**Hand-over after visit: bank-mowing contractor**

The customer cuts motorway banks, flood banks and the ground under solar tables. People on foot keep slipping there. They want a remote control tracked lawn mower with a 600 mm cut, so that the operator can stand on safe ground. They run the machines themselves and pay for every repair, so their own fitters must be able to change wearing parts with hand tools, using ordinary stock sizes wherever possible.

What they need:
- Cutting height adjustable by remote control, from 30 to 150 mm at least.
- Work up, down and across 35° grass banks, and hold still there. At least 3.5 km/h on the flat.
- Four hours' work at a time with no mains on site. Refuelling is fine, waiting for a charge is not.
- Van bay: 1,250 mm long, 1,150 mm wide. Their ramps carry 200 kg.
- Solar tables leave 650 mm of headroom, at any cutting height.
- Depot chargers and test gear are 24 V, so the electrics must be too.
- It will hit posts: 1,500 N square on the middle of the front must leave no lasting bend.
- Blade guarding to ISO 5395. Loss of radio, or a stop button on the machine, must stop both travel and cutting.
- Wet grass, dust, stones, and rain while parked.

We expect 400 a year. They would pay about €7,500, which leaves us a works cost of €3,800.

For our side: we are a sheet-metal and welding shop. There is money for one simple press tool and none for moulds or casting patterns. Welding hours are our bottleneck, so please keep the seams short and the jigs simple.

The designer's answer:

## What a 35° bank asks

1. **Load cases.** I budget 162 kg. On 35° the slope pulls 162 × 9.81 × sin 35° = 912 N, and rolling drag of a tenth of the ground load adds 130 N. For structure I take a 3 g landing on one track, 4.8 kN, and the 1,500 N bump.

## One engine for cutting and travel

2. **Petrol engine, generator, electric tracks.** A battery machine averaging 2.5 kW for four hours needs 10 kWh. Lead batteries hold 40 Wh/kg (12 V × 20 Ah / 6 kg), so that is 250 kg. Lithium at an assumed €300 per kWh would take €3,000 of the €3,800. Hydrostatic axles would need a belt from the engine to the frame. A 224 cc engine with a 2 kW generator needs only two small lead batteries as a buffer.

3. **Engine on the deck.** With the engine on the frame, a belt would have to follow the cutter through its whole height range. On the deck, the crankshaft carries the cutter directly and only cables cross to the frame. The price is about 50 kg to lift.

## A 600 mm cut inside 1,150 mm

4. **Deck between the tracks.** A deck ahead of the tracks would make the machine about 1,760 mm long (749 + 1,011). Between them, a 630 mm deck and two 150 mm tracks, with 50 mm on each side for the frame posts, give 1,030 mm. The tracks then run outside the cut, and 215 mm stays uncut beside a wall.

5. **Low build.** The engine stands in a tray sunk 46 mm between the deck's wings. The track motors lie across the machine under the control box's rear edge, with 166 mm between their ends.

## Tracks that climb and hold

6. **Drive.** The sprocket has nine teeth at 63 mm pitch, a 90.2 mm pitch radius. The bank needs 1,042 × 0.0902 / 2 = 47 N m at each. An 800 W motor gives 2.55 N m; through 25:1 at 90% that is 57 N m, with 115 N m for short turns. Brushless motors leave no brushes to replace. An 8 N m spring brake holds about 200 N m at the sprocket. At peak the track pulls 115 / 0.0902 = 1.27 kN, and the overhang puts 94.5/58 of that, 2.1 kN before track tension, on the outer 30 × 55 × 13 bearing.

7. **Wheels.** Three 124 mm road wheels a side each carry about 265 N on two 6202 bearings, a stock size. With the track slackened, one M10 bolt releases a wheel. The idler's fork slides in a square tube, 55 mm back to fit the track and 10 mm forward as it stretches, set by an M12 bolt.

## A frame meant for short seams

8. **Tube and folded sheet.** Two 30 × 40 × 2 rails are the backbone. Four 20 × 50 posts and short outriggers reach 4 mm folded track beams. Shared equally between front and rear, landing puts 2.38 kN × 95 mm = 226 N m in each post, about 135 MPa, so posts are S355. About the rail's middle the lever is 120 mm and the moment 286 N m. At the rear a cross member takes it. The engine prevents one at the front, where the rails twist instead: 286,000 / (2 × 28 × 38 × 2) = 67 MPa. The crank pivot holes raise that locally, by how much is to be worked out.

9. **Bumper and towing eyes.** 1,500 N at mid-span between rails 640 mm apart gives 240 N m, about 100 MPa in S235. The bumper leads the deck's nose by 16 mm at the lowest cut; 30 mm further back it would trail by 14 mm and leave the blow to the deck. Two eyes on the rails and one under the rear tie take a winch. With the tracks locked and an assumed friction of 1, a 35° bank asks 912 + 1,302 = 2.2 kN of it. At the middle of the 694 mm tie that is 384 N m, about 130 MPa in S355.

## Lifting 50 kg level

10. **Four 200 mm cranks in a parallelogram.** They keep the deck level without slides, which would clog. Two 1,500 N actuators push the front pair, and tie rods bring the rear pair along. The worst place is the top: 490 N × 0.2 m = 98 N m needed, against 2 × 1,500 × 0.072 = 216 N m. Self-locking screws hold the height. A stroke of 73 mm covers 20 to 180 mm of cut. The crank pins are 16 mm, in dry bushes.

## Blades, stones and vibration

11. **Two swinging blades.** A fixed bar would pass a stone's blow straight to the crankshaft. A 0.31 kg blade centred at 0.225 m pulls 0.31 × 314² × 0.225 = 6.9 kN at 3,000 rpm, about 66 MPa on its 26 × 4 mm bearing. Blade and bush are hardened 42CrMo4. One screw releases each blade.

12. **Generator belt.** Pulleys of 110 and 71 mm turn the generator at 4,650 rpm. The belt runs under the tray in its own guard; the generator slides to tension it.

13. **Deck.** It is a 3 mm pan. Skirts, rear plate and five front flaps reach 7 mm below the cutting plane. Left free, a flap could swing 49° outwards and lift its edge 16 mm above that plane. A 5 mm catch behind the front plate stops each one at 9°, with its edge still 5 mm below. The engine shakes at 50 Hz; I estimate that the ribs raise the deck's lowest mode from 32 to 63 Hz, to be tested.

## Electrics and stopping

14. **Rear box.** It holds the batteries, a 2 × 80 A controller, the contactor and the control board. The sloping lid opens nearly the whole back, so the batteries lift over a low lip and come out rearwards. A fan draws air through mesh filters. The stop button and the main switch drop the contactor, apply the brakes, stop the lift and earth the ignition. A tilt sensor on the control board earths the ignition and eases the tracks to a halt at 38°, 3° beyond the steepest bank and 4° short of the estimated tipping angle; after that they only creep back the way they came. The software for this isn't in the model yet.

15. **Cables.** Actuator leads arch freely to the box, and one loom serves engine and generator. Each branch is fused at the battery end.

## Making 400 a year

- **Frame tubes:** sawn square and welded, the bumper after two bends; the crank pivots are drilled in line after welding.
- **Beams, deck, box, covers and guard:** laser cut and folded, each at one thickness. Large sheets that hands meet have their edges broken by hand.
- **Plates, lugs, cranks and ribs:** laser cut; small ones are tumbled.
- **Wheel dishes:** 12 a machine, 4,800 a year. They earn the one press tool.
- **Hubs, bushes and pulleys:** turned; wheel bearing seats are finished after welding.
- **Top rollers:** turned acetal, which needs no mould.
- **Blades:** laser cut, bent, hardened, then ground.
- **Control board:** etched FR4, lacquered.
- **Bought:** engine, generator, gearmotors, actuators, tracks, batteries, controller, radio, bearings and belt.
- **Finish:** powder coat on most steelwork; zinc on road wheels and rods.

## Assembly and service

1. Weld and drill the frame, then coat it.
2. Fit the equipped control box to its bearers.
3. Fit road wheels, forks with idlers, top rollers, gearmotors and sprockets; lever on the tracks and tension them.
4. On a bench, build the deck with engine, generator, belt, guard, cutter and cover.
5. Raise the deck from below and pin it to the cranks. Shims beside the cranks take up weld pull.
6. Add tie rods and actuators.
7. Fit the batteries last, then the lid.

The belt is reached by removing the cutter and four guard bolts.

## Check against the brief

- **600 mm cut:** met; the blade's outer corner runs at √(299² + 25²) = 300 mm.
- **30 to 150 mm height:** met, 20 to 180 mm.
- **Van bay:** met, 1,110 mm long and 1,030 mm wide. The towing eyes lie within that length. The tail roller called for below must fit in the 1,250 − 1,110 = 140 mm that are left.
- **650 mm headroom:** met, about 585 mm at the highest cut.
- **200 kg:** met, 162 kg budgeted. The changes called for below must fit in the 38 kg that are left.
- **3.5 km/h:** met; 120 rpm × 567 mm = 4.1 km/h.
- **35° bank:** missed. Torque is met for a straight climb, and so is holding still on the brakes, but I estimate that it tips backwards at 42° with the deck highest. A sudden start or stop can use up those 7°, so a tail roller must catch it; its reach and ground clearance are to be worked out. The tipping angle with the roller fitted, grip, turning and the engine's oil supply on the slope are to be tested. Downhill the tracks return up to (912 − 130) N × 1.13 m/s = 0.88 kW; once the batteries are full, the board is to slow the tracks above 30 V and apply the brakes at 31 V. Whether it can still mow down a long bank is to be tested; if not, it needs a braking resistor.
- **Four hours:** to be tested. Climbing draws about 1.5 kW of the generator's 2 kW, and fuel is topped up from a can.
- **24 V:** met; two 12 V batteries in series, with a 24 V charge socket.
- **1,500 N bump:** met by calculation on the flat, where the bumper leads the deck by 16 mm or more and bends about 1 mm; missed on a bank. On a 35° climb an upright post strikes the deck first at cuts below about 115 mm: the bumper's underside is 297 mm up and the catches under the deck's nose as little as 62 mm, so the post leans away by 235 × tan 35° = 165 mm. The deck and its lift must be worked out for 1,500 N too.
- **ISO 5395:** to be tested, above all with thrown stones. The catches block the flaps' outward swing, though the flaps then drag in reverse.
- **Stopping:** missed. The cutter has no brake and coasts down. The engine needs a flywheel brake that every stop applies, timed against ISO 5395; how the coil supply holds it off while the engine runs is to be worked out. The receiver has a failsafe, but the board's stop on loss of radio has yet to be programmed and tested.
- **Wet grass, dust, stones and rain:** to be tested. The box has a foam-sealed lid, drains and filtered vents; the generator's cover has open louvres, which may need baffles.
- **Repairs:** met for belt (AX, 710 mm inside), wheel bearings (6202) and batteries (12 V 20 Ah), all stock sizes. Blades, sprockets and top rollers change with hand tools but are our own parts, not stock sizes. Tracks and gearmotors are special orders. Would the customer keep spare sets of these?
- **€3,800:** not costed; supplier quotes and weld times must settle it before release.
- **Short seams, simple jigs:** not shown; seam lengths must be added up and the jigs drawn.

Still open: with a generator efficiency of 80%, its full load leaves about 1.9 kW of the engine's 4.4 kW for cutting; trials in wet bank grass must show whether a larger engine is needed. The track brakes have no hand release, so a dead machine must be dragged or winched. The towing eyes at both ends let a winch and not a fitter take its weight on a bank, but someone must still walk out to hook it on. The machine needs a tow line that can be reached from safe ground. The height and receiver plugs on the board are alike and can be swapped; their pins match, so that does no harm, but the machine won't work until they are put right, so the leads must be marked.

## Tipping, a coasting cutter and posts on a bank

The model that follows has no tail roller and no flywheel brake, and its deck and lift aren't proved against a post on a bank. All three hold up its release.

design.py (build123d, millimetres) builds the pieces and their assembly, and ends with product, the parts list, where each made piece names the folder of its shop programs. Its other words: bodies: what moves as one, the first standing still; joins: how the copies of a body hold; joints: a tree, each at 0 in the pose drawn; stops: copies that meet at the end of a range; loops: pins that close a linkage; couples: gears, screws, belts and cables; rolls: how it runs on the floor; cables: drawn only; order: each copy with the way it comes from, and how far; show: about six seconds of the product at work; along: threaded on before the wire is fixed; yearly: how many are made in a year; spec: the ratings, loads, sizes and flows of such a product; drives: what moves each axis; tools: tool points with their payload; tolerances: datums, sizes and fits that matter, by piece. Part 1 of 4:

FILE: design.py
"""Remote control tracked lawn mower: 600 mm cut, petrol engine with generator, brushless track drives.

x runs from the bumper to the control box and is zero at the middle road wheel; the left side is -y.
"""
import math
from collections import defaultdict

from build123d import *


SIDES = (-1, 1)  # left, right
X, Y, Z = Vector(1, 0, 0), Vector(0, 1, 0), Vector(0, 0, 1)
UP = (Align.CENTER, Align.CENTER, Align.MIN)
DOWN = (Align.CENTER, Align.CENTER, Align.MAX)
CLEAR = {3: 3.4, 4: 4.5, 5: 5.5, 6: 6.6, 8: 9, 10: 11, 12: 13}  # clearance holes
PITCH = {3: 0.5, 4: 0.7, 5: 0.8, 6: 1, 8: 1.25, 10: 1.5, 12: 1.75}
CLINCH = {5: (6.4, 8.7, 2), 6: (8.7, 11, 4), 8: (10.5, 12.7, 5.5)}  # self-clinching nuts: hole, body, height
PIN_PLAY = 0.3  # of a pin in a laser-cut hole
WELD_PLAY = 0.3  # of a hub or tube in the plate that is welded to it
GLAND_PLAY = 0.3  # of a cable gland in its hole
EDGE_BREAK = 0.3  # on sheet that a hand meets and that is too large to tumble: brushed on by hand before coating

# Tracks
TRACK_Y, TRACK_W = 440, 150
CARCASS, LUG_H, LINKS, LINK_PITCH = 14, 12, 35, 63
LUG = [(-7, 12), (14, 12), (14, 30), (12, 46), (19, 66), (18, 75), (2, 75), (-5, 58), (-24, 53), (-24, 38), (-9, 31)]
LUG_SHIFTS, STRIP_W, STRIP_H = (17, 28), 22, 4
HORN_Y, HORN_W, HORN_L, HORN_H = 17, 12, 24, 22  # guide horns
POCKET_L, POCKET_W, POCKET_DEEP = 34, 13, 10  # drive pockets; idler and top roller run on the lands beside them

# Wheels
WHEEL_D, WHEEL_PITCH = 124, 268
AXLE_Z = LUG_H + CARCASS + WHEEL_D / 2
ROAD_X = (-WHEEL_PITCH, 0, WHEEL_PITCH)
IDLER_X, IDLER_Z, IDLER_T = -420, 210, 20
DISH_T, DISH_DEEP, DISH_R, DISH_GAP = 3, 20, 6, 50
BEARING, BEARING_GRIP = (15, 35, 11), 0.02  # 6202: bore, outside, width; its turning outer ring is tight in the hub
HUB_D, HUB_SEAT_D, HUB_BORE, HUB_L = 45, 42, 30, 90
WHEEL_GAP, AXLE_THREAD, AXLE_BORE = 96, 10, 10.5  # between the cheeks of a beam or fork; the bolt through them
AXLE_FLANGE_D, WHEEL_FLOAT = 21, 0.4  # the bolt clamps two bushes end to end between the cheeks, which spring to let them in; the bearings float between their flanges
AXLE_D = BEARING[0] - 0.01  # the standing inner rings slide on it
AXLE_BUSH_L, AXLE_FLANGE_T = WHEEL_GAP / 2, (WHEEL_GAP - HUB_L - WHEEL_FLOAT) / 2
BEARING_Y = HUB_L / 2 - BEARING[2]
ROLLER_X, ROLLER_D, ROLLER_W, ROLLER_HUB_D, ROLLER_HUB_W, ROLLER_PIN = 63, 76, 20, 26, 23, 12
CHEEK_T, CHEEK_GAP, CHEEK_FOOT = 5, 24, 50

# Sprocket and its drive
SPROCKET_X, SPROCKET_Z, SPROCKET_T, TEETH, TOOTH_H = 394, 206, 10, 9, 9
SPROCKET_R = TEETH * LINK_PITCH / (2 * math.pi) - CARCASS / 2
SPROCKET_PCD, SPROCKET_BOSS, FLANGE_D, FLANGE_T, SPROCKET_HUB_L = 70, 44, 90, 12, 36
END_WASHER = (10.5, 36, 6)  # bore, outside, thickness; it holds a hub on its shaft
SHAFT_D, KEY_W, KEY_SUNK, KEYWAY_DEEP = 25, 8, 4, 3.3  # DIN 6885 key on gearbox and crankshaft
GEARBOX_D, GEARBOX_L, PILOT_D, GEARBOX_PCD, RATIO = 104, 95, 70, 88, 25
MOTOR_L, STATOR_D, ROTOR_D, STACK_L, BRAKE_D, BRAKE_L = 120, 92, 54, 70, 103, 43
MOTOR_LEAD = GEARBOX_L + MOTOR_L + 31  # from the mounting face to the cable's outlet in the brake cover

# Track beams and tensioners
BEAM_T, BEAM_TOP, BEAM_FRONT, BEAM_REAR, BEAM_LOBE, SCALLOP_Z = 4, 163, -280, 250, 28, 80
BEAM_HALF = WHEEL_GAP / 2 + BEAM_T
GUIDE, GUIDE_WALL, GUIDE_L, STEM, STEM_WALL, STEM_L = 40, 2, 180, 34, 2, 210  # precision tubes, EN 10305-5; the stem clears the guide's seam
STEM_Z = BEAM_TOP + GUIDE / 2
FORK_T, FORK_R, FORK_REACH, FORK_TOP, FORK_END_R, NUT_PLATE_T = 6, 10, 85, 245, 24, 12
FORK_X = IDLER_X + FORK_REACH
IDLER_TRAVEL, IDLER_TAKE_UP = BEAM_FRONT - FORK_X, 10  # back, to fit the track, and forward, as it stretches
THRUST_X, THRUST_T, TENSION_THREAD, TENSION_L = -30, 10, 12, 120

# Frame
RAIL_Y, RAIL_Z, RAIL_W, RAIL_H, TUBE_WALL = 320, 317, 30, 40, 2
RAIL_IN, RAIL_OUT, RAIL_TOP, RAIL_UNDER = RAIL_Y - RAIL_W / 2, RAIL_Y + RAIL_W / 2, RAIL_Z + RAIL_H / 2, RAIL_Z - RAIL_H / 2
BUMPER_X, BUMPER_HALF, BUMPER_R, BUMPER_ANGLE, BUMPER_TAIL, BUMPER_HOLE_Y, BUMPER_HOLE = -592, 346, 90, 35, 60, 326, 8
RAIL_FRONT, RAIL_REAR = BUMPER_X + RAIL_W / 2, 228
TOW_X, TOW_T, TOW_R, TOW_HOLE, TOW_PIN, TOW_LAP = RAIL_FRONT + 25, 5, 14, 13, 18, 27  # towing eyes, for a shackle with a 12 mm pin
POST_L, POST_W, CAP_T, OUTRIGGER_H = 50, 20, 2, 30
POST_X = (BEAM_FRONT + POST_L / 2, RAIL_REAR - POST_L / 2)
POST_TOP = RAIL_TOP - 2 * CAP_T
POST_OUT = RAIL_OUT + POST_W
OUTRIGGER_L = TRACK_Y - GUIDE / 2 - POST_OUT
CROSS, TIE_W, TIE_H = 40, 40, 30
MOTOR_PLATE_T, MOTOR_PLATE_R = 8, 64
MOTOR_Y = POST_OUT - MOTOR_PLATE_T
SHOULDER = TRACK_Y - SPROCKET_T / 2 - FLANGE_T - MOTOR_Y  # from the gearbox's face to the sprocket hub
BEARER_W, BEARER_T, BEARER_HOLES = 28, 5, (245, 320)

# Lift
PIVOT_X, PIVOT_D, PIVOT_HOLE, CRANK_Y, CRANK_T = (-405, -110), 16, 16.25, 287, 6
ARM, ARM_DROP, ARM_END_R, DECK_PIN = 200, 104, 14, 12
ARM_END = (math.sqrt(ARM**2 - ARM_DROP**2), -ARM_DROP)
LEVER, LEVER_R, LINK_PIN = (18, 77), 11, 8
TUBE_AT, TUBE_D, TUBE_T, TUBE_EYE_R = (-27, 113), 22, 2.5, 17
CRANK_HUB_D, CRANK_HUB_L, CRANK_ROOT_R, BUSH_D, BUSH_L = 30, 29, 22, 18, 12
SHIM = (16, 22, 2)  # two on each pivot pin; they go to whichever side of the crank the welded frame asks for
LUG_GAP = CRANK_T + 4  # between two deck lugs; it takes up the pull of the welds
EAR_OFF = 14  # an ear stands on each side of an actuator's rod
EAR_Y = RAIL_Y + EAR_OFF
CLEVIS_W, CLEVIS_REACH, CLEVIS_NOSE = 16, 48, 10  # DIN 71752 G 8 x 32
TIE_ROD_D, TIE_ROD_THREAD = 8, 30
TIE_ROD_L = PIVOT_X[1] - PIVOT_X[0] - 2 * (CLEVIS_REACH - 13)
ACTUATOR_X, ACTUATOR_Z, ACTUATOR_EYE, LUG_T = -200, 359, 12, 4
ROD_D, BARREL_D, BARREL_END, CASE_FROM, CASE_TO, CAN_D, CAN_OFF, CAN_END = 20, 31, 141, 12, 46, 38, 39, 123
ROD_L = 108  # from its pin to its nut
ACTUATOR_WAY = Vector(PIVOT_X[0] + LEVER[0] - ACTUATOR_X, 0, RAIL_Z + LEVER[1] - ACTUATOR_Z)
CUT_HEIGHT, CUT_LOW, CUT_HIGH, CUT_WIDTH = 85, 20, 180, 600

# Deck
DECK_T, DECK_FRONT, DECK_REAR, DECK_HALF, TRAY_HALF = 3, -524, 219, 315, 181
TRAY_Z, WING_Z, LIP_Z, SKIRT_NOSE = 150, 196, 134, 48
SKIRT_Z = CUT_HEIGHT - 7  # skirts, rear plate and flaps reach below the cutting plane (ISO 5395)
DECK_UNDER = TRAY_Z - DECK_T
TRAY_RIB_X, WING_RIB_X = (-256, -57, 162), (-256, -57)  # ribs lift the deck's modes above the engine's 50 Hz
FLAP_X, FLAP_Z, FLAP_T, FLAP_W, FLAP_PITCH, FLAPS, FLAP_ROD_D = -511, 137, 2, 119, 124, 5, 8
FLAP_DROP, FLAP_CORNER = FLAP_Z - SKIRT_Z, 6
FLAP_STOP_L = 58  # under each wing; the outer flap meets it before it can fall over
FLAP_CATCH, CATCH_Z = (5, 40, 17), 127  # behind the front plate; it stops a flap's outward swing
HANGER_X, HANGER_Z = -421, 172
ENGINE_X, ENGINE_HOLE_PITCH, CRANK_STUB = -156, 144, 51  # four M8 on a 203 circle
BELT_Z, BELT_W, BELT_H, BELT_PITCH_H, BELT_SPAN = 136, 13, 8, 3.3, 227  # section AX, 740 on its pitch line
BELT_ANGLE = 34  # ISO 4183 groove A for pulleys up to 118; the bent belt closes to it
DRIVE_PULLEY, DRIVEN_PULLEY, PULLEY_W, GROOVE_DEEP = 110, 71, 18, 12  # pitch diameters
PULLEY_Z = BELT_Z - PULLEY_W / 2
GENERATOR_X = ENGINE_X + BELT_SPAN
GENERATOR_D, GENERATOR_H, GENERATOR_HOLES, GENERATOR_SHAFT = 110, 170, (50, 140), 17
BELT_SLACK, BELT_TAKE_UP = 12, 22  # the generator slides on its slotted foot, forward to fit the belt and back as it stretches
DRIVEN_BOSS_D, DRIVEN_L, DRIVEN_RECESS_D, DRIVEN_RECESS, SMALL_KEY, SMALL_KEYWAY = 32, 28, 30, 10, 5, 2.3
GUARD_T, GUARD_HALF, GUARD_FLANGE, GUARD_ENDS = 1.5, 88, 26, (-246, 142)
GUARD_Z = PULLEY_Z - 3 - GUARD_T
GUARD_HOLES = [(x, s * (GUARD_HALF + 15)) for x in (-216, 112) for s in SIDES]
BLADE_T, BLADE_W, BLADE_PIVOT, BLADE_EDGE, BEVEL = 4, 50, 150, 80, 30
BLADE_CRANK, CRANK_FROM, CRANK_ANGLE = 6, 32, 12  # the blade is cranked down from its eye, so that its edge is the cutter's lowest part
WING_ANGLE, WING_W, WING_L, WING_IN = 30, 28, 65, 14
BLADE_TIP = CUT_WIDTH / 2 - BLADE_PIVOT - 1
BLADE_BUSH_D, BLADE_BUSH_FLANGE, BLADE_BUSH_T, BLADE_BUSH_L = 26, 38, 4, BLADE_T + 0.5
SPIGOT_D, SPIGOT_L, HEAD_SUNK = 16, 3, 2  # the bush's spigot takes the blade's pull in the carrier, and the screw's head lies inside the bush
CARRIER_Z, CARRIER_T, BLADE_HUB_D, BLADE_PILOT, BLADE_PILOT_L = CUT_HEIGHT + BLADE_CRANK + BLADE_BUSH_L, 8, 50, 40, 6
BLADE_HUB_L = PULLEY_Z - CARRIER_Z - CARRIER_T + BLADE_PILOT_L

# Engine, from its foot on the crankshaft's axis
SHROUD_R, SHROUD_TOP, SHROUD_LOW, NOSE_X, NOSE_HALF, NOSE_TOP = 108, 268, 205, -217, 72, 238
RECOIL_R, RECOIL_TOP_R, ENGINE_H = 101, 72, 311
CLEANER_AT, CLEANER_SIZE, CLEANER_TOP = (-146, -139), (164, 74), 258
FILLER_AT, FILLER_TOP, TANK_REAR = (92, -119), 297, 150
HANDLE_AT, HANDLE_TILT = (52, 414), 42

# Generator cover
SHEET, SHEET_R = 1.5, 2
COVER_FRONT, COVER_REAR, COVER_HALF, COVER_TOP, COVER_FLANGE, LID_OVER = 2, 155, 130, 430, 24, 6
COVER_FEET = [(x, s * (COVER_HALF + 15)) for x in (25, 132) for s in SIDES]
COVER_SCREW_Y, COVER_SCREW_IN = (112, 79), 15  # front, back
LOUVRE_W, LOUVRE_L, LOUVRE_PITCH, LOUVRE_Z = 5, 62, 13, (235, 305, 375)
LOOM_HOLE, STARTER_HOLE, SOLENOID_Z, SOLENOID_PITCH = (118, 380), (95, 250), 385, 56

# Control box
BOX_FRONT, BOX_REAR, BOX_HALF, BOX_TOP, BOX_RIDGE, BOX_EAVE, BOX_LIP = RAIL_REAR, 398, 353, 520, 300, 428, 26
BOX_IN, FLOOR_Z, WALL_X = BOX_HALF - SHEET, RAIL_UNDER + SHEET, BOX_FRONT + SHEET
SLOPE = Vector(BOX_REAR - BOX_RIDGE, 0, BOX_EAVE - BOX_TOP)
SLOPE_WAY = SLOPE.normalized()
SLOPE_OUT = SLOPE_WAY.cross(Y)
LID_SCREW_Y, LID_SCREW_IN, LID_HALF = (-321, -107, 107, 321), 16, BOX_HALF + 3
SEAL_T, SEAL_W, SIDE_SEAL_W, SEAL_IN, LID_POST = 5, 20, 10, 6, (7.1, 5)  # foam tape under the lid, and the standoffs that the lid is screwed onto
SEAL_GAP = LID_POST[1] - SHEET
LID_OUT = SEAL_GAP + SHEET
PANEL_X = BOX_REAR + LID_OUT
FAN_X, FAN_Z, FAN_SIZE, FAN_T, FAN_PITCH, FAN_BORE, VENT_D, VENT_GAP = 297, 396, 92, 25, 82.5, 88, 98, 8
FILTER_T = 3  # a mesh filter inside each vent
SOCKET_X, SOCKET_Z, SOCKET_PITCH, SOCKET_CUT = 294, 478, 40, (24, 14)
GLANDS, GLAND_D, LOOM_GLAND, LOOM_GLAND_D, GROMMET_D = [(-314, 417), (330, 417)], 16, (330, 375), 20, 20
CONTACTOR_Z, FUSE_AT = (451, 506), (305, 449)
FUSE_BLOCK, FUSE_BLOCK_AT, FUSE_BLOCK_PITCH = (30, 44, 60), (68, 466), 60  # on two flush studs
BATTERY, BATTERY_Y, CAGE_T, CAGE_FOOT, CAGE_HOLE_Y = (77, 181, 167), 203, 3, 42, 25  # 12 V 20 Ah
PAD, PAD_SQUEEZED = (30, 70, 3), 2  # foam between a battery and its cage
CAGE_X = WALL_X + BATTERY[0]
CAGE_HOLE_X = CAGE_X + 19
CONTROLLER, CONTROLLER_X, CONTROLLER_HOLES = (54, 170, 105), 262, (36, 150)
FLOOR_GLAND_X, FLOOR_GLAND_Y = 340, MOTOR_Y - MOTOR_LEAD  # the motors' leads come up between the batteries
BOARD_X, BOARD_SIZE, BOARD_T, BOARD_HOLES, STANDOFF_L = 345, (170, 84), 1.6, [(u, v) for u in (-80, 0, 80) for v in (-37, 37)], 8
BOARD_Z, BOARD_R = RAIL_UNDER + STANDOFF_L, 3
PLUGS = {"supply": (-66, 34), "fan": (-52, 34), "stop": (-34, 34), "contactor": (-15, 34), "starter": (15, 34), "ignition": (32, 34),
         "left brake": (-66, -34), "left lift": (-49, -34), "right lift": (49, -34), "right brake": (66, -34),
         "controller": (50, 35), "height": (66, 35), "receiver": (20, -35)}  # on the board
STOP_DOWN, PANEL_Z, SWITCH_Y, METER_Y, AERIAL_Y = 114, 375, -215, 215, 110  # lid fittings
STOP_AT = Vector(BOX_RIDGE, 0, BOX_TOP) + SLOPE_WAY * STOP_DOWN + SLOPE_OUT * LID_OUT

# Hand transmitter
RADIO_AT, RADIO_W, RADIO_FOOT, RADIO_H, RADIO_T = (-106, 4), 160, 126, 156, 46


def at(point, way=Z, x=None):
    """The place whose z points along way."""
    return Location(Plane(origin=tuple(point), z_dir=way, x_dir=x))


def polar(r, degrees, centre=(0, 0)):
    return (centre[0] + r * math.cos(math.radians(degrees)), centre[1] + r * math.sin(math.radians(degrees)))


def folded(points, t, r):
    """Section of folded sheet: one face runs through points, the metal lies to their left, r is the inside radius."""
    face = [Vector(p) for p in points]
    left = [Z.cross(b - a).normalized() for a, b in zip(face, face[1:])]
    pairs = list(zip([left[0], *left], [*left, left[-1]]))
    back = [p + (a + b) * (t / (1 + a.dot(b))) for p, (a, b) in zip(face, pairs)]
    with BuildSketch() as section:
        Polygon(*face, *back[::-1], align=None)
        for p, q, (a, b) in list(zip(face, back, pairs))[1:-1]:
            outer, inner = (p, q) if a.cross(b).Z > 0 else (q, p)
            fillet(section.vertices().sort_by_distance(outer)[0], r + t)
            fillet(section.vertices().sort_by_distance(inner)[0], r)
    return section.sketch


def broken(blank, t):
    """A piece of sheet of thickness t, with both edges of its cut outline broken."""
    with BuildPart() as piece:
        add(blank)
        cut = [face for face in piece.faces() if any(abs(edge.length - t) < 0.001 for edge in face.edges())]
        rims = {edge for face in cut for edge in face.edges()}
        chamfer([edge for face in piece.faces() if face not in cut for edge in face.outer_wire().edges() if edge in rims], EDGE_BREAK)
    return piece.part


def tangents(circles):
    """The straight runs of a band round circles (x, y, r), listed anticlockwise: start, end and angle of the outward normal."""
    runs = []
    for (ax, ay, ar), (bx, by, br) in zip(circles, circles[1:] + circles[:1]):
        angle = math.degrees(math.atan2(by - ay, bx - ax) - math.acos((ar - br) / math.hypot(bx - ax, by - ay)))
        runs.append((polar(ar, angle, (ax, ay)), polar(br, angle, (bx, by)), angle))
    return runs


def wrapped(*circles, grow=0):
    """The outline that a band round these circles encloses."""
    circles = [(x, y, r + grow) for x, y, r in circles]
    runs = tangents(circles)
    with BuildSketch() as outline:
        with BuildLine():
            for (x, y, r), before, after in zip(circles, runs[-1:] + runs, runs):
                CenterArc((x, y), r, before[2], (after[2] - before[2]) % 360)
                Line(after[0], after[1])
        make_face()
    return outline.sketch


def turned(profile):
    """A round piece from its half section (r, z)."""
    with BuildPart() as piece:
        with BuildSketch(Plane.XZ):
            Polygon(*profile, align=None)
        revolve(axis=Axis.Z)
    return piece.part


def tube_section(w, h, wall):
    with BuildSketch() as section:
        RectangleRounded(w, h, 2 * wall)
        RectangleRounded(w - 2 * wall, h - 2 * wall, wall, mode=Mode.SUBTRACT)
    return section.sketch


def box_tube(w, h, length, wall=TUBE_WALL):
    with BuildPart() as tube:
        with BuildSketch(Plane.YZ):
            add(tube_section(w, h, wall))
        extrude(amount=length)
    return tube.part


def tube_cap(w, h, t=CAP_T, wall=TUBE_WALL, hole=0):
    with BuildPart() as cap:
        with BuildSketch():
            RectangleRounded(w, h, 2 * wall)
            if hole:
                Circle(hole / 2, mode=Mode.SUBTRACT)
        extrude(amount=t)
    return cap.part


def keyed(piece, bore, width, deep, length):
    with BuildPart() as hub:
        add(piece)
        Box(bore / 2 + deep, width, length, align=(Align.MIN, Align.CENTER, Align.MIN), mode=Mode.SUBTRACT)
    return hub.part


# ---------------------------------------------------------------- frame


def make_rail():
    with BuildPart() as rail:
        add(box_tube(RAIL_W, RAIL_H, RAIL_REAR - RAIL_FRONT))
        with BuildSketch(Plane.XZ):
            with Locations([(x - RAIL_FRONT, 0) for x in PIVOT_X]):
                Circle(PIVOT_HOLE / 2)
        extrude(amount=RAIL_W, both=True, mode=Mode.SUBTRACT)
    return rail.part


def bumper_end(s):
    """Middle of the bumper's end, and the way that it points."""
    x, y = polar(BUMPER_R, 180 - BUMPER_ANGLE, (BUMPER_R, BUMPER_HALF))
    way = Vector(*polar(1, s * (90 - BUMPER_ANGLE)))
    return Vector(x, s * y) + way * BUMPER_TAIL, way


def make_bumper():
    with BuildPart() as bumper:
        with BuildLine() as path:
            Line((0, -BUMPER_HALF), (0, BUMPER_HALF))
            for s in SIDES:
                bend = JernArc((0, s * BUMPER_HALF), (0, s), BUMPER_R, -s * BUMPER_ANGLE)
                Line(bend @ 1, bumper_end(s)[0])
        end, way = bumper_end(-1)
        with BuildSketch(Plane(end, x_dir=way.cross(Z), z_dir=way)):
            add(tube_section(RAIL_W, RAIL_H, TUBE_WALL))
        sweep(path=path.wire())
        with Locations([(0, s * BUMPER_HOLE_Y, 0) for s in SIDES]):
            Cylinder(BUMPER_HOLE / 2, 2 * RAIL_H, mode=Mode.SUBTRACT)  # vent and drain
    return bumper.part


def make_bumper_cap():
    return tube_cap(RAIL_W, RAIL_H)


def make_cross_member():
    return box_tube(CROSS, CROSS, 2 * RAIL_IN)


def make_rear_tie():
    return box_tube(TIE_W, TIE_H, 2 * MOTOR_Y)


def make_front_post():
    return box_tube(POST_W, POST_L, POST_TOP - BEAM_TOP)


def make_rear_post():
    return box_tube(POST_W, POST_L, POST_TOP - BEAM_TOP)


def make_post_cap():
    return tube_cap(POST_L, POST_W)


def make_outrigger():
    return box_tube(POST_L, OUTRIGGER_H, OUTRIGGER_L)


def make_outrigger_cap():
    return tube_cap(POST_L, OUTRIGGER_H)


def track_beam_blank():
    foot = AXLE_Z - BEAM_LOBE
    with BuildPart() as beam:
        with BuildSketch(Plane.YZ):
            add(folded([(BEAM_HALF, foot - 1), (BEAM_HALF, BEAM_TOP), (-BEAM_HALF, BEAM_TOP), (-BEAM_HALF, foot - 1)], BEAM_T, BEAM_T))
        extrude(amount=WHEEL_PITCH + BEAM_LOBE + 1, both=True)
        with BuildSketch(Plane.XZ):
            shoulder = BEAM_TOP - 5 * BEAM_T
            chin = (BEAM_FRONT, shoulder - 18)
            run_in = tangents([(*chin, 0), (ROAD_X[0], AXLE_Z, BEAM_LOBE)])[0][2] % 360  # the nose runs smoothly into the first lobe
            with BuildLine():
                nose, tail = polar(BEAM_LOBE, run_in, (ROAD_X[0], AXLE_Z)), polar(BEAM_LOBE, 38, (ROAD_X[2], AXLE_Z))
                Polyline(nose, chin, (BEAM_FRONT, BEAM_TOP + 1), (BEAM_REAR, BEAM_TOP + 1), (BEAM_REAR, shoulder), tail)
                for x, start, end in zip(ROAD_X, (run_in, 250, 250), (290, 290, 398)):
                    CenterArc((x, AXLE_Z), BEAM_LOBE, start, end - start)
                for a, b in zip(ROAD_X, ROAD_X[1:]):
                    ThreePointArc(polar(BEAM_LOBE, 290, (a, AXLE_Z)), ((a + b) / 2, SCALLOP_Z), polar(BEAM_LOBE, 250, (b, AXLE_Z)))
            make_face()
            with Locations([(x, AXLE_Z) for x in ROAD_X]):
                Circle(CLEAR[AXLE_THREAD] / 2, mode=Mode.SUBTRACT)
        extrude(amount=2 * BEAM_HALF, both=True, mode=Mode.INTERSECT)
    return beam.part


def make_track_beam():
    return broken(track_beam_blank(), BEAM_T)


def make_guide_tube():
    return box_tube(GUIDE, GUIDE, GUIDE_L, GUIDE_WALL)


def make_thrust_plate():
    with BuildPart() as plate:
        with BuildSketch(Plane.YZ) as outline:
            Rectangle(GUIDE + 10, GUIDE)
            fillet(outline.vertices().group_by(Axis.Y)[-1], 12)
            Circle(CLEAR[TENSION_THREAD] / 2, mode=Mode.SUBTRACT)
        extrude(amount=THRUST_T)
    return plate.part


def lug(foot, drop, r, hole, t):
    """A plate round a pin, standing on a foot (from, to) that lies drop below the pin."""
    with BuildPart() as plate:
        with BuildSketch(Plane.XZ):
            add(wrapped((foot[0] + 1, -drop - 1, 1), (foot[1] - 1, -drop - 1, 1), (0, 0, r)))
            split(bisect_by=Plane(origin=(0, -drop, 0), z_dir=Y))
            Circle((hole + PIN_PLAY) / 2, mode=Mode.SUBTRACT)
        extrude(amount=t / 2, both=True)
    return plate.part


def make_roller_cheek():
    return lug((-CHEEK_FOOT / 2, CHEEK_FOOT / 2), ROLLER_Z - BEAM_TOP, ROLLER_HUB_D / 2, ROLLER_PIN, CHEEK_T)


def make_actuator_lug():
    return lug((-10, 38), ACTUATOR_Z - RAIL_TOP, LEVER_R, LINK_PIN, LUG_T)


def make_towing_eye():
    return lug((-20, 20), TOW_PIN + TOW_LAP, TOW_R, TOW_HOLE, TOW_T)


def make_motor_plate():
    front, top = RAIL_REAR - SPROCKET_X, RAIL_UNDER - SPROCKET_Z
    with BuildPart() as plate:
        with BuildSketch(Plane.XZ):
            with BuildLine():
                start, end = polar(MOTOR_PLATE_R, 262), polar(MOTOR_PLATE_R, 32)
                Polyline(end, (BOX_REAR - SPROCKET_X + 6, top), (front, top), (front, BEAM_TOP + 2 - SPROCKET_Z), start)
                ThreePointArc(start, (MOTOR_PLATE_R, 0), end)
            make_face()
            Circle((PILOT_D + PIN_PLAY) / 2, mode=Mode.SUBTRACT)
            with PolarLocations(GEARBOX_PCD / 2, 4):
                Circle(CLEAR[8] / 2, mode=Mode.SUBTRACT)
        extrude(amount=MOTOR_PLATE_T / 2, both=True)
    return plate.part


def make_box_bearer():
    with BuildPart() as bearer:
        with BuildSketch():
            Rectangle(BOX_REAR - TIE_W - RAIL_REAR, BEARER_W, align=(Align.MIN, Align.CENTER))
            with Locations([(x - RAIL_REAR, 0) for x in BEARER_HOLES]):
                Circle(CLEAR[6] / 2, mode=Mode.SUBTRACT)
        extrude(amount=-BEARER_T)
    return bearer.part


# ---------------------------------------------------------------- running gear

TRACK_WHEELS = [(SPROCKET_X, SPROCKET_Z, SPROCKET_R), (IDLER_X, IDLER_Z, WHEEL_D / 2), (ROAD_X[0], AXLE_Z, WHEEL_D / 2), (ROAD_X[2], AXLE_Z, WHEEL_D / 2)]
TOP_RUN = math.radians(tangents(TRACK_WHEELS)[0][2])
ROLLER_Z = SPROCKET_Z + (SPROCKET_R - ROLLER_D / 2 - (ROLLER_X - SPROCKET_X) * math.cos(TOP_RUN)) / math.sin(TOP_RUN)


def link_places(shift=0):
    """A place for each link on the track's inner face, z outward; unshifted, the first lies level behind the sprocket."""
    runs, legs = tangents(TRACK_WHEELS), []
    for wheel, before, after in zip(TRACK_WHEELS, runs[-1:] + runs, runs):
        sweep_angle = (after[2] - before[2]) % 360
        legs.append((math.radians(sweep_angle) * (wheel[2] + CARCASS / 2), wheel, before[2], sweep_angle))
        legs.append((math.dist(*after[:2]), None, after, 0))
    whole = sum(leg[0] for leg in legs)
    first = legs[0][0] * (-legs[0][2] % 360) / legs[0][3]
    places = []
    for k in range(LINKS):
        s = (first + shift + k * whole / LINKS) % whole
        for length, wheel, start, sweep_angle in legs:
            if s <= length:
                break
            s -= length
        angle = start + sweep_angle * s / length if wheel else start[2]
        x, z = polar(wheel[2], angle, wheel[:2]) if wheel else (a + (b - a) * s / length for a, b in zip(*start[:2]))
        out = Vector(math.cos(math.radians(angle)), 0, math.sin(math.radians(angle)))
        places.append(at((x, 0, z), out, Y.cross(out)))
    return places


def make_track():
    with BuildPart() as tread:
        with BuildSketch(Plane.XY.offset(CARCASS - 3)):
            Polygon(*LUG, align=None)
        extrude(amount=LUG_H + 4, taper=11)
    with BuildPart() as horn:
        with BuildSketch(Plane.XY.offset(2)):
            Rectangle(HORN_L, HORN_W)
        with BuildSketch(Plane.XY.offset(-HORN_H)):
            Rectangle(HORN_L / 2, HORN_W - 5)
        loft()
    with BuildPart() as track:
        with BuildSketch(Plane.XZ):
            add(wrapped(*TRACK_WHEELS, grow=CARCASS))
        extrude(amount=TRACK_W / 2, both=True)
        with BuildSketch(Plane.XZ):
            add(wrapped(*TRACK_WHEELS, grow=CARCASS + STRIP_H))
        extrude(amount=STRIP_W / 2, both=True)
        add([p * Pos(0, -0.5) * tread.part for p in link_places(LUG_SHIFTS[0])]
            + [p * Pos(0, 0.5) * Rot(0, 0, 180) * tread.part for p in link_places(LUG_SHIFTS[1])])
        with BuildSketch(Plane.XZ):
            add(wrapped(*TRACK_WHEELS, grow=CARCASS + LUG_H))
            add(wrapped(*TRACK_WHEELS), mode=Mode.SUBTRACT)
        extrude(amount=TRACK_W, both=True, mode=Mode.INTERSECT)
        add([p * Pos(0, s * HORN_Y) * horn.part for p in link_places(LINK_PITCH / 2) for s in SIDES])
        with Locations(link_places()):
            Box(POCKET_L, POCKET_W, 2 * POCKET_DEEP, mode=Mode.SUBTRACT)
    return track.part


def make_wheel_dish():
    with BuildPart() as dish:
        with BuildSketch(Plane.XZ):
            add(folded([((HUB_SEAT_D + WELD_PLAY) / 2, 0), (WHEEL_D / 2, 0), (WHEEL_D / 2, DISH_DEEP)], DISH_T, DISH_R))
        revolve(axis=Axis.Z)
    return dish.part


def hub_halves(stepped):
    """Outside and inside of half a wheel hub, from its end to its middle."""
    end, seat, r = HUB_L / 2, (BEARING[1] - BEARING_GRIP) / 2, (HUB_SEAT_D if stepped else HUB_D) / 2
    outside = [(r - 0.5, end), (r, end - 0.5)] + ([(r, DISH_GAP / 2), (HUB_D / 2, DISH_GAP / 2)] if stepped else [])
    inside = [(seat + 0.5, end), (seat, end - 0.5), (seat, BEARING_Y), (HUB_BORE / 2, BEARING_Y)]
    return outside, inside


def wheel_hub(stepped):
    outside, inside = hub_halves(stepped)
    half = inside[::-1] + outside
    return turned(half + [(r, -z) for r, z in half[::-1]])


def make_wheel_hub():
    return wheel_hub(True)


def make_idler_hub():
    return wheel_hub(False)


AXLE_BUSH = [(AXLE_D / 2 - 0.3, 0), (AXLE_D / 2, 0.3), (AXLE_D / 2, AXLE_BUSH_L - AXLE_FLANGE_T), (AXLE_FLANGE_D / 2, AXLE_BUSH_L - AXLE_FLANGE_T)]
AXLE_LEAD_IN = [(AXLE_FLANGE_D / 2 - 1, AXLE_BUSH_L), (AXLE_FLANGE_D / 2, AXLE_BUSH_L - 1)]


def make_axle_bush():
    return turned([(AXLE_BORE / 2, 0), *AXLE_BUSH, *AXLE_LEAD_IN[::-1], (AXLE_BORE / 2, AXLE_BUSH_L)])


def make_idler_disc():
    with BuildPart() as disc:
        with BuildSketch():
            Circle(WHEEL_D / 2)
            Circle((HUB_D + WELD_PLAY) / 2, mode=Mode.SUBTRACT)
        extrude(amount=IDLER_T / 2, both=True)
    return disc.part


def make_idler_fork():
    half, low, high = WHEEL_GAP / 2 + FORK_T, BEAM_TOP + 2 - IDLER_Z, FORK_TOP - IDLER_Z
    with BuildPart() as fork:
        with BuildSketch(Plane.XY.offset(low)):
            add(folded([(-FORK_END_R - 1, -half), (FORK_REACH, -half), (FORK_REACH, half), (-FORK_END_R - 1, half)], FORK_T, FORK_R))
        extrude(amount=high - low)
        with BuildSketch(Plane.XZ):
            with BuildLine():
                knee, top, under = FORK_REACH - 28, polar(FORK_END_R, 100), polar(FORK_END_R, 252)
                Polyline(top, (knee, high), (FORK_REACH + 1, high), (FORK_REACH + 1, low), (knee, low), under)
                ThreePointArc(under, (-FORK_END_R, 0), top)
            make_face()
            Circle(CLEAR[AXLE_THREAD] / 2, mode=Mode.SUBTRACT)
        extrude(amount=2 * half, both=True, mode=Mode.INTERSECT)
        with Locations(at((FORK_REACH, 0, STEM_Z - IDLER_Z), X)):
            Cylinder(4, 4 * FORK_T, mode=Mode.SUBTRACT)  # vents the stem
    return fork.part


def make_fork_stem():
    return box_tube(STEM, STEM, STEM_L, STEM_WALL)


def make_nut_plate():
    return tube_cap(STEM - STEM_WALL, STEM - STEM_WALL, NUT_PLATE_T, TUBE_WALL, TENSION_THREAD)


ROLLER_FACE = [(ROLLER_HUB_D / 2, ROLLER_HUB_W / 2), (ROLLER_HUB_D / 2, ROLLER_W / 2), (ROLLER_D / 2 - 0.5, ROLLER_W / 2), (ROLLER_D / 2, ROLLER_W / 2 - 0.5)]
ROLLER_BORE = ROLLER_PIN + PIN_PLAY


def make_top_roller():
    half = [(ROLLER_BORE / 2, ROLLER_HUB_W / 2), *ROLLER_FACE]
    return turned(half + [(r, -z) for r, z in half[::-1]])


def make_sprocket():
    with BuildPart() as sprocket:
        with BuildSketch() as outline:
            Circle(SPROCKET_R)
            with PolarLocations(SPROCKET_R - 3, TEETH):
                Polygon((0, -16), (TOOTH_H + 3, -8), (TOOTH_H + 3, 8), (0, 16), align=None)
            fillet(outline.vertices(), 4)
            Circle((SPROCKET_BOSS + PIN_PLAY) / 2, mode=Mode.SUBTRACT)
            with PolarLocations(SPROCKET_PCD / 2, 4, start_angle=45):
                Circle(CLEAR[8] / 2, mode=Mode.SUBTRACT)
            with PolarLocations(62, TEETH):
                Circle(12, mode=Mode.SUBTRACT)
        extrude(amount=SPROCKET_T)
    return sprocket.part


def make_end_washer():
    bore, outside, thick = END_WASHER
    with BuildPart() as washer:
        with BuildSketch():
            Circle(outside / 2)
            Circle(bore / 2, mode=Mode.SUBTRACT)
        extrude(amount=thick)
    return washer.part


SPROCKET_HUB = [(SPROCKET_BOSS / 2 - 1, SPROCKET_HUB_L), (SPROCKET_BOSS / 2, SPROCKET_HUB_L - 1), (SPROCKET_BOSS / 2, FLANGE_T),
                (FLANGE_D / 2 - 0.5, FLANGE_T), (FLANGE_D / 2, FLANGE_T - 0.5)]


def bored(outside, bore, length):
    """A hub from its outside (far end first), standing on z = 0, with a bore that is chamfered at both mouths."""
    r = bore / 2
    return turned([*outside, (outside[-1][0], 0.5), (outside[-1][0] - 0.5, 0), (r + 0.5, 0), (r, 0.5), (r, length - 0.5), (r + 0.5, length)])


def make_sprocket_hub():
    with BuildPart() as hub:
        add(keyed(bored(SPROCKET_HUB, SHAFT_D, SPROCKET_HUB_L), SHAFT_D, KEY_W, KEYWAY_DEEP, SPROCKET_HUB_L))
        with PolarLocations(SPROCKET_PCD / 2, 4, start_angle=45):
            Cylinder(8 / 2, FLANGE_T, align=UP, mode=Mode.SUBTRACT)
    return hub.part


# ---------------------------------------------------------------- lift


def crank(with_tube):
    root = (0, 0, CRANK_ROOT_R)
    with BuildPart() as plate:
        with BuildSketch(Plane.XZ):
            add(wrapped(root, (*ARM_END, ARM_END_R)))
            add(wrapped(root, (*LEVER, LEVER_R), (*TUBE_AT, TUBE_EYE_R)) if with_tube else wrapped(root, (*LEVER, LEVER_R)))
            holes = [((0, 0), CRANK_HUB_D + WELD_PLAY), (ARM_END, DECK_PIN + PIN_PLAY), (LEVER, LINK_PIN + PIN_PLAY)]
            for centre, d in holes + [(TUBE_AT, TUBE_D + WELD_PLAY)] * with_tube:
                with Locations(centre):
                    Circle(d / 2, mode=Mode.SUBTRACT)
        extrude(amount=CRANK_T / 2, both=True)
    return plate.part


def make_front_crank():
    return crank(True)


def make_rear_crank():
    return crank(False)


def make_crank_ear():
    with BuildPart() as ear:
        with BuildSketch(Plane.XZ):
            add(wrapped((*LEVER, LEVER_R), (*TUBE_AT, TUBE_EYE_R), (TUBE_AT[0] + 12, LEVER[1] - 6, 8)))
            for centre, d in ((LEVER, LINK_PIN + PIN_PLAY), (TUBE_AT, TUBE_D + WELD_PLAY)):
                with Locations(centre):
                    Circle(d / 2, mode=Mode.SUBTRACT)
        extrude(amount=CRANK_T / 2, both=True)
    return ear.part


CRANK_HUB = [(CRANK_HUB_D / 2 - 0.5, CRANK_HUB_L), (CRANK_HUB_D / 2, CRANK_HUB_L - 0.5)]
TUBE_HALF = EAR_Y + CRANK_T / 2 + 2


def make_crank_hub():
    return bored(CRANK_HUB, BUSH_D, CRANK_HUB_L)


def make_cross_tube():
    with BuildPart() as tube:
        with BuildSketch():
            Circle(TUBE_D / 2)
            Circle(TUBE_D / 2 - TUBE_T, mode=Mode.SUBTRACT)
        extrude(amount=TUBE_HALF, both=True)
    return tube.part


def rod(d, length):
    with BuildPart() as bar:
        Cylinder(d / 2, length)
        chamfer(bar.edges().filter_by(GeomType.CIRCLE), 0.5)
    return bar.part


def make_tie_rod():
    return rod(TIE_ROD_D, TIE_ROD_L)


# ---------------------------------------------------------------- deck and cutter

DECK_R = 4
FLAP_ROD_L, FLAP_ROD_THREAD = 2 * DECK_HALF + 24, 15
ENGINE_HOLES = [(ENGINE_X + a * ENGINE_HOLE_PITCH / 2, b * ENGINE_HOLE_PITCH / 2) for a in SIDES for b in SIDES]
SLOTS_X = GENERATOR_X + (BELT_TAKE_UP - BELT_SLACK) / 2
GENERATOR_BOLTS = [(SLOTS_X + a * GENERATOR_HOLES[0] / 2, b * GENERATOR_HOLES[1] / 2) for a in SIDES for b in SIDES]
DRAIN_D, DRAIN_X = 10, (-330, ENGINE_X, -20, DECK_REAR - 22)  # one pair in each bay of the tray


def deck_blank():
    half = [(DECK_HALF, SKIRT_Z), (DECK_HALF, WING_Z), (TRAY_HALF, WING_Z), (TRAY_HALF, TRAY_Z)]
    with BuildPart() as deck:
        with BuildSketch(Plane.YZ.offset(DECK_FRONT)):
            add(folded(half + [(-y, z) for y, z in half[::-1]], DECK_T, DECK_R))
        extrude(amount=DECK_REAR - DECK_FRONT)
        with BuildSketch(Plane.XY.offset(TRAY_Z)):
            with Locations((ENGINE_X, 0)):
                Circle(26)  # crankshaft
            with Locations(ENGINE_HOLES):
                Circle(CLEAR[8] / 2)
            with Locations((SLOTS_X, 0)):
                SlotCenterToCenter(BELT_SLACK + BELT_TAKE_UP, DRIVEN_BOSS_D + 8)
            with Locations(GENERATOR_BOLTS):
                Circle(CLINCH[8][0] / 2)
            with Locations(GUARD_HOLES + COVER_FEET):
                Circle(CLINCH[6][0] / 2)
            with Locations([(x, s * (TRAY_HALF - 24)) for x in DRAIN_X for s in SIDES]):
                Circle(DRAIN_D / 2)
        extrude(amount=-DECK_T, mode=Mode.SUBTRACT)
        with BuildSketch(Plane.XZ):
            with Locations((HANGER_X, HANGER_Z)):
                Circle(CLEAR[8] / 2)
        extrude(amount=TRAY_HALF + 2 * DECK_T, both=True, mode=Mode.SUBTRACT)
        with BuildSketch(Plane.XZ):
            with Locations((FLAP_X, FLAP_Z)):
                Circle(CLEAR[FLAP_ROD_D] / 2)
            Polygon((DECK_FRONT, SKIRT_Z), (DECK_FRONT + SKIRT_NOSE, SKIRT_Z), (DECK_FRONT, SKIRT_Z + SKIRT_NOSE), align=None)
        extrude(amount=DECK_HALF, both=True, mode=Mode.SUBTRACT)
    return deck.part


def make_deck():
    with BuildPart() as deck:
        add(broken(deck_blank(), DECK_T))
        drains = [edge for edge in deck.edges().filter_by(GeomType.CIRCLE) if edge.is_closed and math.isclose(edge.radius, DRAIN_D / 2)]
        chamfer(drains, EDGE_BREAK)  # the holes of the clinch nuts stay square
    return deck.part


def deck_front_blank():
    half = [(DECK_HALF, LIP_Z), (DECK_HALF, WING_Z), (TRAY_HALF, WING_Z), (TRAY_HALF, TRAY_Z)]
    with BuildPart() as plate:
        with BuildSketch(Plane.YZ) as outline:
            Polygon(*half, *[(-y, z) for y, z in half[::-1]], align=None)
            fillet(outline.vertices().group_by(Axis.Y)[-1], DECK_R + DECK_T)
            fillet([v for v in outline.vertices() if v.Y < TRAY_Z + 1], DECK_R)
        extrude(amount=-DECK_T)
    return plate.part


def make_deck_front():
    return broken(deck_front_blank(), DECK_T)


def deck_rear_blank():
    with BuildPart() as plate:
        with BuildSketch(Plane.YZ):
            with Locations((0, (WING_Z + SKIRT_Z) / 2)):
                RectangleRounded(2 * DECK_HALF, WING_Z - SKIRT_Z, DECK_R + DECK_T)
        extrude(amount=DECK_T)
    return plate.part


def make_deck_rear():
    return broken(deck_rear_blank(), DECK_T)


RIB_H, WING_RIB_L = WING_Z - TRAY_Z, DECK_HALF - TRAY_HALF - 2 * DECK_T


def rib(length, height, clip):
    """A plate that stands on z = 0 between two walls; its lower corners are clipped to clear the folds."""
    with BuildPart() as plate:
        with BuildSketch(Plane.XZ) as outline:
            Rectangle(length, height, align=(Align.CENTER, Align.MIN))
            if clip:
                chamfer(outline.vertices().group_by(Axis.Y)[0], clip)
        extrude(amount=DECK_T / 2, both=True)
    return plate.part


def make_tray_rib():
    return rib(2 * TRAY_HALF, RIB_H, DECK_R + 2)


def make_wing_rib():
    return rib(WING_RIB_L, RIB_H, DECK_R + 2)


def make_flap_stop():
    return rib(FLAP_STOP_L, RIB_H, 0)


def make_flap_catch():
    with BuildPart() as catch:
        Box(*FLAP_CATCH, align=(Align.MIN, Align.CENTER, Align.MIN))
    return catch.part


def make_deck_lug():
    return lug((-26, 26), RAIL_Z - ARM_DROP - WING_Z, ARM_END_R, DECK_PIN, LUG_T)


def make_flap_hanger():
    bolt = (HANGER_X - FLAP_X, HANGER_Z - FLAP_Z)
    with BuildPart() as hanger:
        with BuildSketch(Plane.XZ):
            add(wrapped((0, 0, 10), (*bolt, 12)))
            with Locations((0, 0), bolt):
                Circle(CLEAR[8] / 2, mode=Mode.SUBTRACT)
        extrude(amount=DECK_T / 2, both=True)
    return hanger.part


FLAP_EYE, FLAP_CURL = FLAP_ROD_D / 2 + 0.3, 270


def make_flap():
    with BuildPart() as flap:
        with BuildSketch(Plane.XZ):
            with BuildLine():
                inner = CenterArc((0, 0), FLAP_EYE, 180, -FLAP_CURL)
                outer = CenterArc((0, 0), FLAP_EYE + FLAP_T, 180, -FLAP_CURL)
                Line(inner @ 1, outer @ 1)
                Polyline(inner @ 0, (-FLAP_EYE, -FLAP_DROP), (-FLAP_EYE - FLAP_T, -FLAP_DROP), outer @ 0)
            make_face()
        extrude(amount=FLAP_W / 2, both=True)
        fillet(flap.edges().filter_by(Axis.X).group_by(Axis.Z)[0], FLAP_CORNER)
    return flap.part


def make_flap_rod():
    return rod(FLAP_ROD_D, FLAP_ROD_L)


def belt_guard_blank():
    front, rear = GUARD_ENDS
    half = [(GUARD_HALF + GUARD_FLANGE, DECK_UNDER - GUARD_T), (GUARD_HALF, DECK_UNDER - GUARD_T), (GUARD_HALF, GUARD_Z)]
    wall = SHEET_R + GUARD_T + 1
    with BuildPart() as guard:
        with BuildSketch(Plane.YZ.offset(front + wall)):
            add(folded([(-y, z) for y, z in half] + half[::-1], GUARD_T, SHEET_R))
        extrude(amount=rear - front - 2 * wall)
        with BuildSketch(Plane.XZ):
            add(folded([(front, DECK_UNDER - 1), (front, GUARD_Z), (rear, GUARD_Z), (rear, DECK_UNDER - 1)], GUARD_T, SHEET_R))
        extrude(amount=GUARD_HALF - wall, both=True)
        with BuildSketch(Plane.XY.offset(GUARD_Z)):
            with Locations((ENGINE_X, 0)):
                Circle(BLADE_HUB_D / 2 + 3)
            with Locations(GUARD_HOLES):
                Circle(CLEAR[6] / 2)
        extrude(amount=TRAY_Z - GUARD_Z, mode=Mode.SUBTRACT)
    return guard.part


def make_belt_guard():
    return broken(belt_guard_blank(), GUARD_T)


def groove(pitch_d):
    """The V groove of a pulley that stands on z = 0, from its upper lip to its lower."""
    rim, middle = pitch_d / 2 + BELT_PITCH_H, PULLEY_W / 2
    floor = BELT_W / 2 - GROOVE_DEEP * math.tan(math.radians(BELT_ANGLE / 2))
    return [(rim, middle + BELT_W / 2), (rim - GROOVE_DEEP, middle + floor), (rim - GROOVE_DEEP, middle - floor), (rim, middle - BELT_W / 2)]


def pulley_rim(pitch_d):
    rim = pitch_d / 2 + BELT_PITCH_H
    return [(rim - 0.5, PULLEY_W), (rim, PULLEY_W - 0.5)]


DRIVEN_OUTSIDE = [(DRIVEN_BOSS_D / 2 - 0.5, DRIVEN_L), (DRIVEN_BOSS_D / 2, DRIVEN_L - 0.5), (DRIVEN_BOSS_D / 2, PULLEY_W), *pulley_rim(DRIVEN_PULLEY)]


def make_engine_pulley():
    return keyed(bored(pulley_rim(DRIVE_PULLEY) + groove(DRIVE_PULLEY), SHAFT_D, PULLEY_W), SHAFT_D, KEY_W, KEYWAY_DEEP, PULLEY_W)


def make_generator_pulley():
    with BuildPart() as pulley:
        add(keyed(bored(DRIVEN_OUTSIDE + groove(DRIVEN_PULLEY), GENERATOR_SHAFT, DRIVEN_L), GENERATOR_SHAFT, SMALL_KEY, SMALL_KEYWAY, DRIVEN_L))
        Cylinder(DRIVEN_RECESS_D / 2, DRIVEN_RECESS, align=UP, mode=Mode.SUBTRACT)
    return pulley.part


BLADE_HUB = [(BLADE_PILOT / 2 - 0.5, BLADE_HUB_L), (BLADE_PILOT / 2, BLADE_HUB_L - 0.5), (BLADE_PILOT / 2, BLADE_HUB_L - BLADE_PILOT_L), (BLADE_HUB_D / 2, BLADE_HUB_L - BLADE_PILOT_L)]


def make_blade_hub():
    return keyed(bored(BLADE_HUB, SHAFT_D, BLADE_HUB_L), SHAFT_D, KEY_W, KEYWAY_DEEP, BLADE_HUB_L)


BLADE_EYES, BLADE_BUSH_BORE, SEAT_DEEP = [(s * BLADE_PIVOT, 0) for s in SIDES], 10.5, SPIGOT_L + 0.5


def carrier_blank():
    with BuildPart() as carrier:
        with BuildSketch():
            for eye in BLADE_EYES:
                add(wrapped((0, 0, 42), (*eye, BLADE_W / 2)))
            Circle((BLADE_PILOT + WELD_PLAY) / 2, mode=Mode.SUBTRACT)
        extrude(amount=CARRIER_T)
    return carrier.part


def make_blade_carrier():
    with BuildPart() as carrier:
        add(broken(carrier_blank(), CARRIER_T))
        with Locations(BLADE_EYES):
            Cylinder(BLADE_BUSH_BORE / 2, CARRIER_T, align=UP, mode=Mode.SUBTRACT)
            Cylinder(SPIGOT_D / 2, SEAT_DEEP, align=UP, mode=Mode.SUBTRACT)
            with Locations((0, 0, SEAT_DEEP)):
                Cone(SPIGOT_D / 2, 0, 0.3 * SPIGOT_D, align=UP, mode=Mode.SUBTRACT)  # the drill's point
    return carrier.part


def blade_blank():
    """The blade before its edge is ground; it turns clockwise from above, so -y leads."""
    fold, foot, r = BLADE_W / 2 + 6, CRANK_FROM + BLADE_CRANK / math.tan(math.radians(CRANK_ANGLE)), 2.5 * BLADE_T
    with BuildPart() as blade:
        with BuildSketch(Plane.XZ):
            add(folded([(0, BLADE_CRANK), (CRANK_FROM, BLADE_CRANK), (foot, 0), (BLADE_TIP, 0)], BLADE_T, r))
        extrude(amount=BLADE_W / 2, both=True)
        with Locations((0, 0, BLADE_CRANK)):
            Cylinder(BLADE_W / 2, BLADE_T, align=UP)
            Cylinder((BLADE_BUSH_D + 0.5) / 2, BLADE_T, align=UP, mode=Mode.SUBTRACT)
        with BuildSketch(Plane.YZ.offset(BLADE_TIP - WING_IN)):
            add(folded([(0, 0), (fold, 0), polar(WING_W, WING_ANGLE, (fold, 0))], BLADE_T, r))
        extrude(amount=-WING_L)  # lift wing
    return blade.part


def make_blade():
    run = BLADE_T / math.tan(math.radians(BEVEL))
    with BuildPart() as blade:
        add(blade_blank())
        with BuildSketch(Plane.YZ.offset(BLADE_TIP)):
            Polygon((-BLADE_W / 2, 0), (run - BLADE_W / 2, BLADE_T), (-BLADE_W / 2, BLADE_T), align=None)
        extrude(amount=-BLADE_EDGE, mode=Mode.SUBTRACT)
    return blade.part


BUSH_SHOULDER, SUNK_HEAD = BLADE_BUSH_T + BLADE_BUSH_L, (22.4, 6.2)  # ISO 10642 M10: diameter, height
BLADE_BUSH = [(SPIGOT_D / 2 - 0.45, BUSH_SHOULDER + SPIGOT_L), (SPIGOT_D / 2 - 0.05, BUSH_SHOULDER + SPIGOT_L - 0.4), (SPIGOT_D / 2 - 0.05, BUSH_SHOULDER),
              (BLADE_BUSH_D / 2 - 0.4, BUSH_SHOULDER), (BLADE_BUSH_D / 2, BUSH_SHOULDER - 0.4), (BLADE_BUSH_D / 2, BLADE_BUSH_T), (BLADE_BUSH_FLANGE / 2, BLADE_BUSH_T)]
BUSH_MOUTH = [(SUNK_HEAD[0] / 2 + 0.3, 0), (SUNK_HEAD[0] / 2 + 0.3, HEAD_SUNK - 0.3), (BLADE_BUSH_BORE / 2, HEAD_SUNK + (SUNK_HEAD[0] - BLADE_BUSH_BORE) / 2)]


def make_blade_bush():
    return turned([*BLADE_BUSH, (BLADE_BUSH_FLANGE / 2, 0), *BUSH_MOUTH, (BLADE_BUSH_BORE / 2, BUSH_SHOULDER + SPIGOT_L)])

# ---------------------------------------------------------------- generator cover

COVER_LENGTH = COVER_REAR - COVER_FRONT
COVER_MIDDLE = (COVER_FRONT + COVER_REAR) / 2


def louvres(columns, keep_clear=None):
    """Upright slots in a wall, less those that would run into the hole at keep_clear."""
    with BuildSketch() as slots:
        spots = [((k - (columns - 1) / 2) * LOUVRE_PITCH, z) for k in range(columns) for z in LOUVRE_Z]
        with Locations([p for p in spots if not keep_clear or abs(p[0] - keep_clear[0]) > 19 or abs(p[1] - keep_clear[1]) > LOUVRE_L / 2 + 15]):
            SlotOverall(LOUVRE_L, LOUVRE_W, rotation=90)
    return slots.sketch


def cover_side(s):
    """The side wall on side s; the right one has the loom's hole."""
    hole = (LOOM_HOLE[0] - COVER_MIDDLE, LOOM_HOLE[1]) if s > 0 else None
    with BuildPart() as wall:
        with BuildSketch(Plane.YZ):
            points = [(s * (COVER_HALF - SHEET), COVER_TOP), (s * (COVER_HALF - SHEET), TRAY_Z), (s * (COVER_HALF + COVER_FLANGE), TRAY_Z)]
            add(folded(points[::s], SHEET, SHEET_R))
        extrude(amount=COVER_LENGTH / 2, both=True)
        with BuildSketch(Plane.XZ):
            add(louvres(9, hole))
            if hole:
                with Locations(hole):
                    Circle((LOOM_GLAND_D + GLAND_PLAY) / 2)
        extrude(amount=COVER_HALF + 1, both=True, mode=Mode.SUBTRACT)
        with Locations([(x - COVER_MIDDLE, y, TRAY_Z) for x, y in COVER_FEET]):
            Cylinder(CLEAR[6] / 2, 4 * SHEET, mode=Mode.SUBTRACT)
    return wall.part


def make_cover_left():
    return cover_side(-1)


def make_cover_right():
    return cover_side(1)


def cover_end(screw_y, openings):
    """An end wall with its outer face on x = 0 and its top flange toward +x."""
    with BuildPart() as wall:
        with BuildSketch(Plane.XZ):
            add(folded([(COVER_FLANGE + 2, COVER_TOP), (0, COVER_TOP), (0, TRAY_Z + 5)], SHEET, SHEET_R))
        extrude(amount=COVER_HALF - SHEET, both=True)
        with BuildSketch(Plane.YZ):
            add(openings)
        extrude(amount=SHEET, mode=Mode.SUBTRACT)
        with Locations([(COVER_SCREW_IN, s * screw_y, COVER_TOP) for s in SIDES]):
            Cylinder(CLINCH[5][0] / 2, 4 * SHEET, mode=Mode.SUBTRACT)
    return wall.part


def make_cover_front():
    with BuildSketch() as openings:
        add(louvres(17, STARTER_HOLE))
        with Locations(STARTER_HOLE):
            Circle(GROMMET_D / 2)
    return cover_end(COVER_SCREW_Y[0], openings.sketch)


def make_cover_back():
    with BuildSketch() as openings:
        with Locations([(s * SOLENOID_PITCH / 2, SOLENOID_Z) for s in SIDES]):
            Circle(CLEAR[5] / 2)
    return cover_end(COVER_SCREW_Y[1], openings.sketch)


COVER_SCREWS = [(x, s * y) for x, y in zip((COVER_FRONT + COVER_SCREW_IN, COVER_REAR - COVER_SCREW_IN), COVER_SCREW_Y) for s in SIDES]


def cover_lid_blank():
    with BuildPart() as lid:
        with BuildSketch():
            with Locations((COVER_MIDDLE, 0)):
                RectangleRounded(COVER_LENGTH + 2, 2 * (COVER_HALF + LID_OVER), 3)
            with Locations(COVER_SCREWS):
                Circle(CLEAR[5] / 2, mode=Mode.SUBTRACT)
        extrude(amount=SHEET)
    return lid.part


def make_cover_lid():
    return broken(cover_lid_blank(), SHEET)


ROPE_Y, ROPE_HOLE, ROPE_LEG, EYELET_RIM = 22, 7, 58, 1  # the leg reaches the cover's welded corner


def make_rope_guide():
    """Its leg lies against the cover's side, y = 0; the starter handle sits on its flange, z = 0."""
    with BuildPart() as guide:
        with BuildSketch(Plane.YZ):
            add(folded([(ROPE_Y + 13, 0), (0, 0), (0, -ROPE_LEG)], DECK_T, DECK_R))
        extrude(amount=13, both=True)
        fillet(guide.edges().filter_by(Axis.Z).group_by(Axis.Y)[-1], 8)
        with Locations((0, ROPE_Y, 0)):
            Cylinder(ROPE_HOLE / 2, 4 * DECK_T, mode=Mode.SUBTRACT)
    return guide.part


# ---------------------------------------------------------------- control box

RIDGE = Vector(BOX_RIDGE, 0, BOX_TOP)
LID_SEATS = [(RIDGE + SLOPE_WAY * LID_SCREW_IN + Y * y, SLOPE_OUT) for y in LID_SCREW_Y] + [(Vector(BOX_REAR, y, RAIL_UNDER + LID_SCREW_IN), X) for y in LID_SCREW_Y]
BOX_BOLTS = [(x, s * (MOTOR_Y - BEARER_W / 2)) for s in SIDES for x in BEARER_HOLES]
CAGE_BOLTS = [(CAGE_HOLE_X, s * BATTERY_Y + k * CAGE_HOLE_Y) for s in SIDES for k in SIDES]
CONTROLLER_BOLTS = [(CONTROLLER_X + a * CONTROLLER_HOLES[0] / 2, b * CONTROLLER_HOLES[1] / 2) for a in SIDES for b in SIDES]
BOARD_POSTS = [(BOARD_X - v, u) for u, v in BOARD_HOLES]
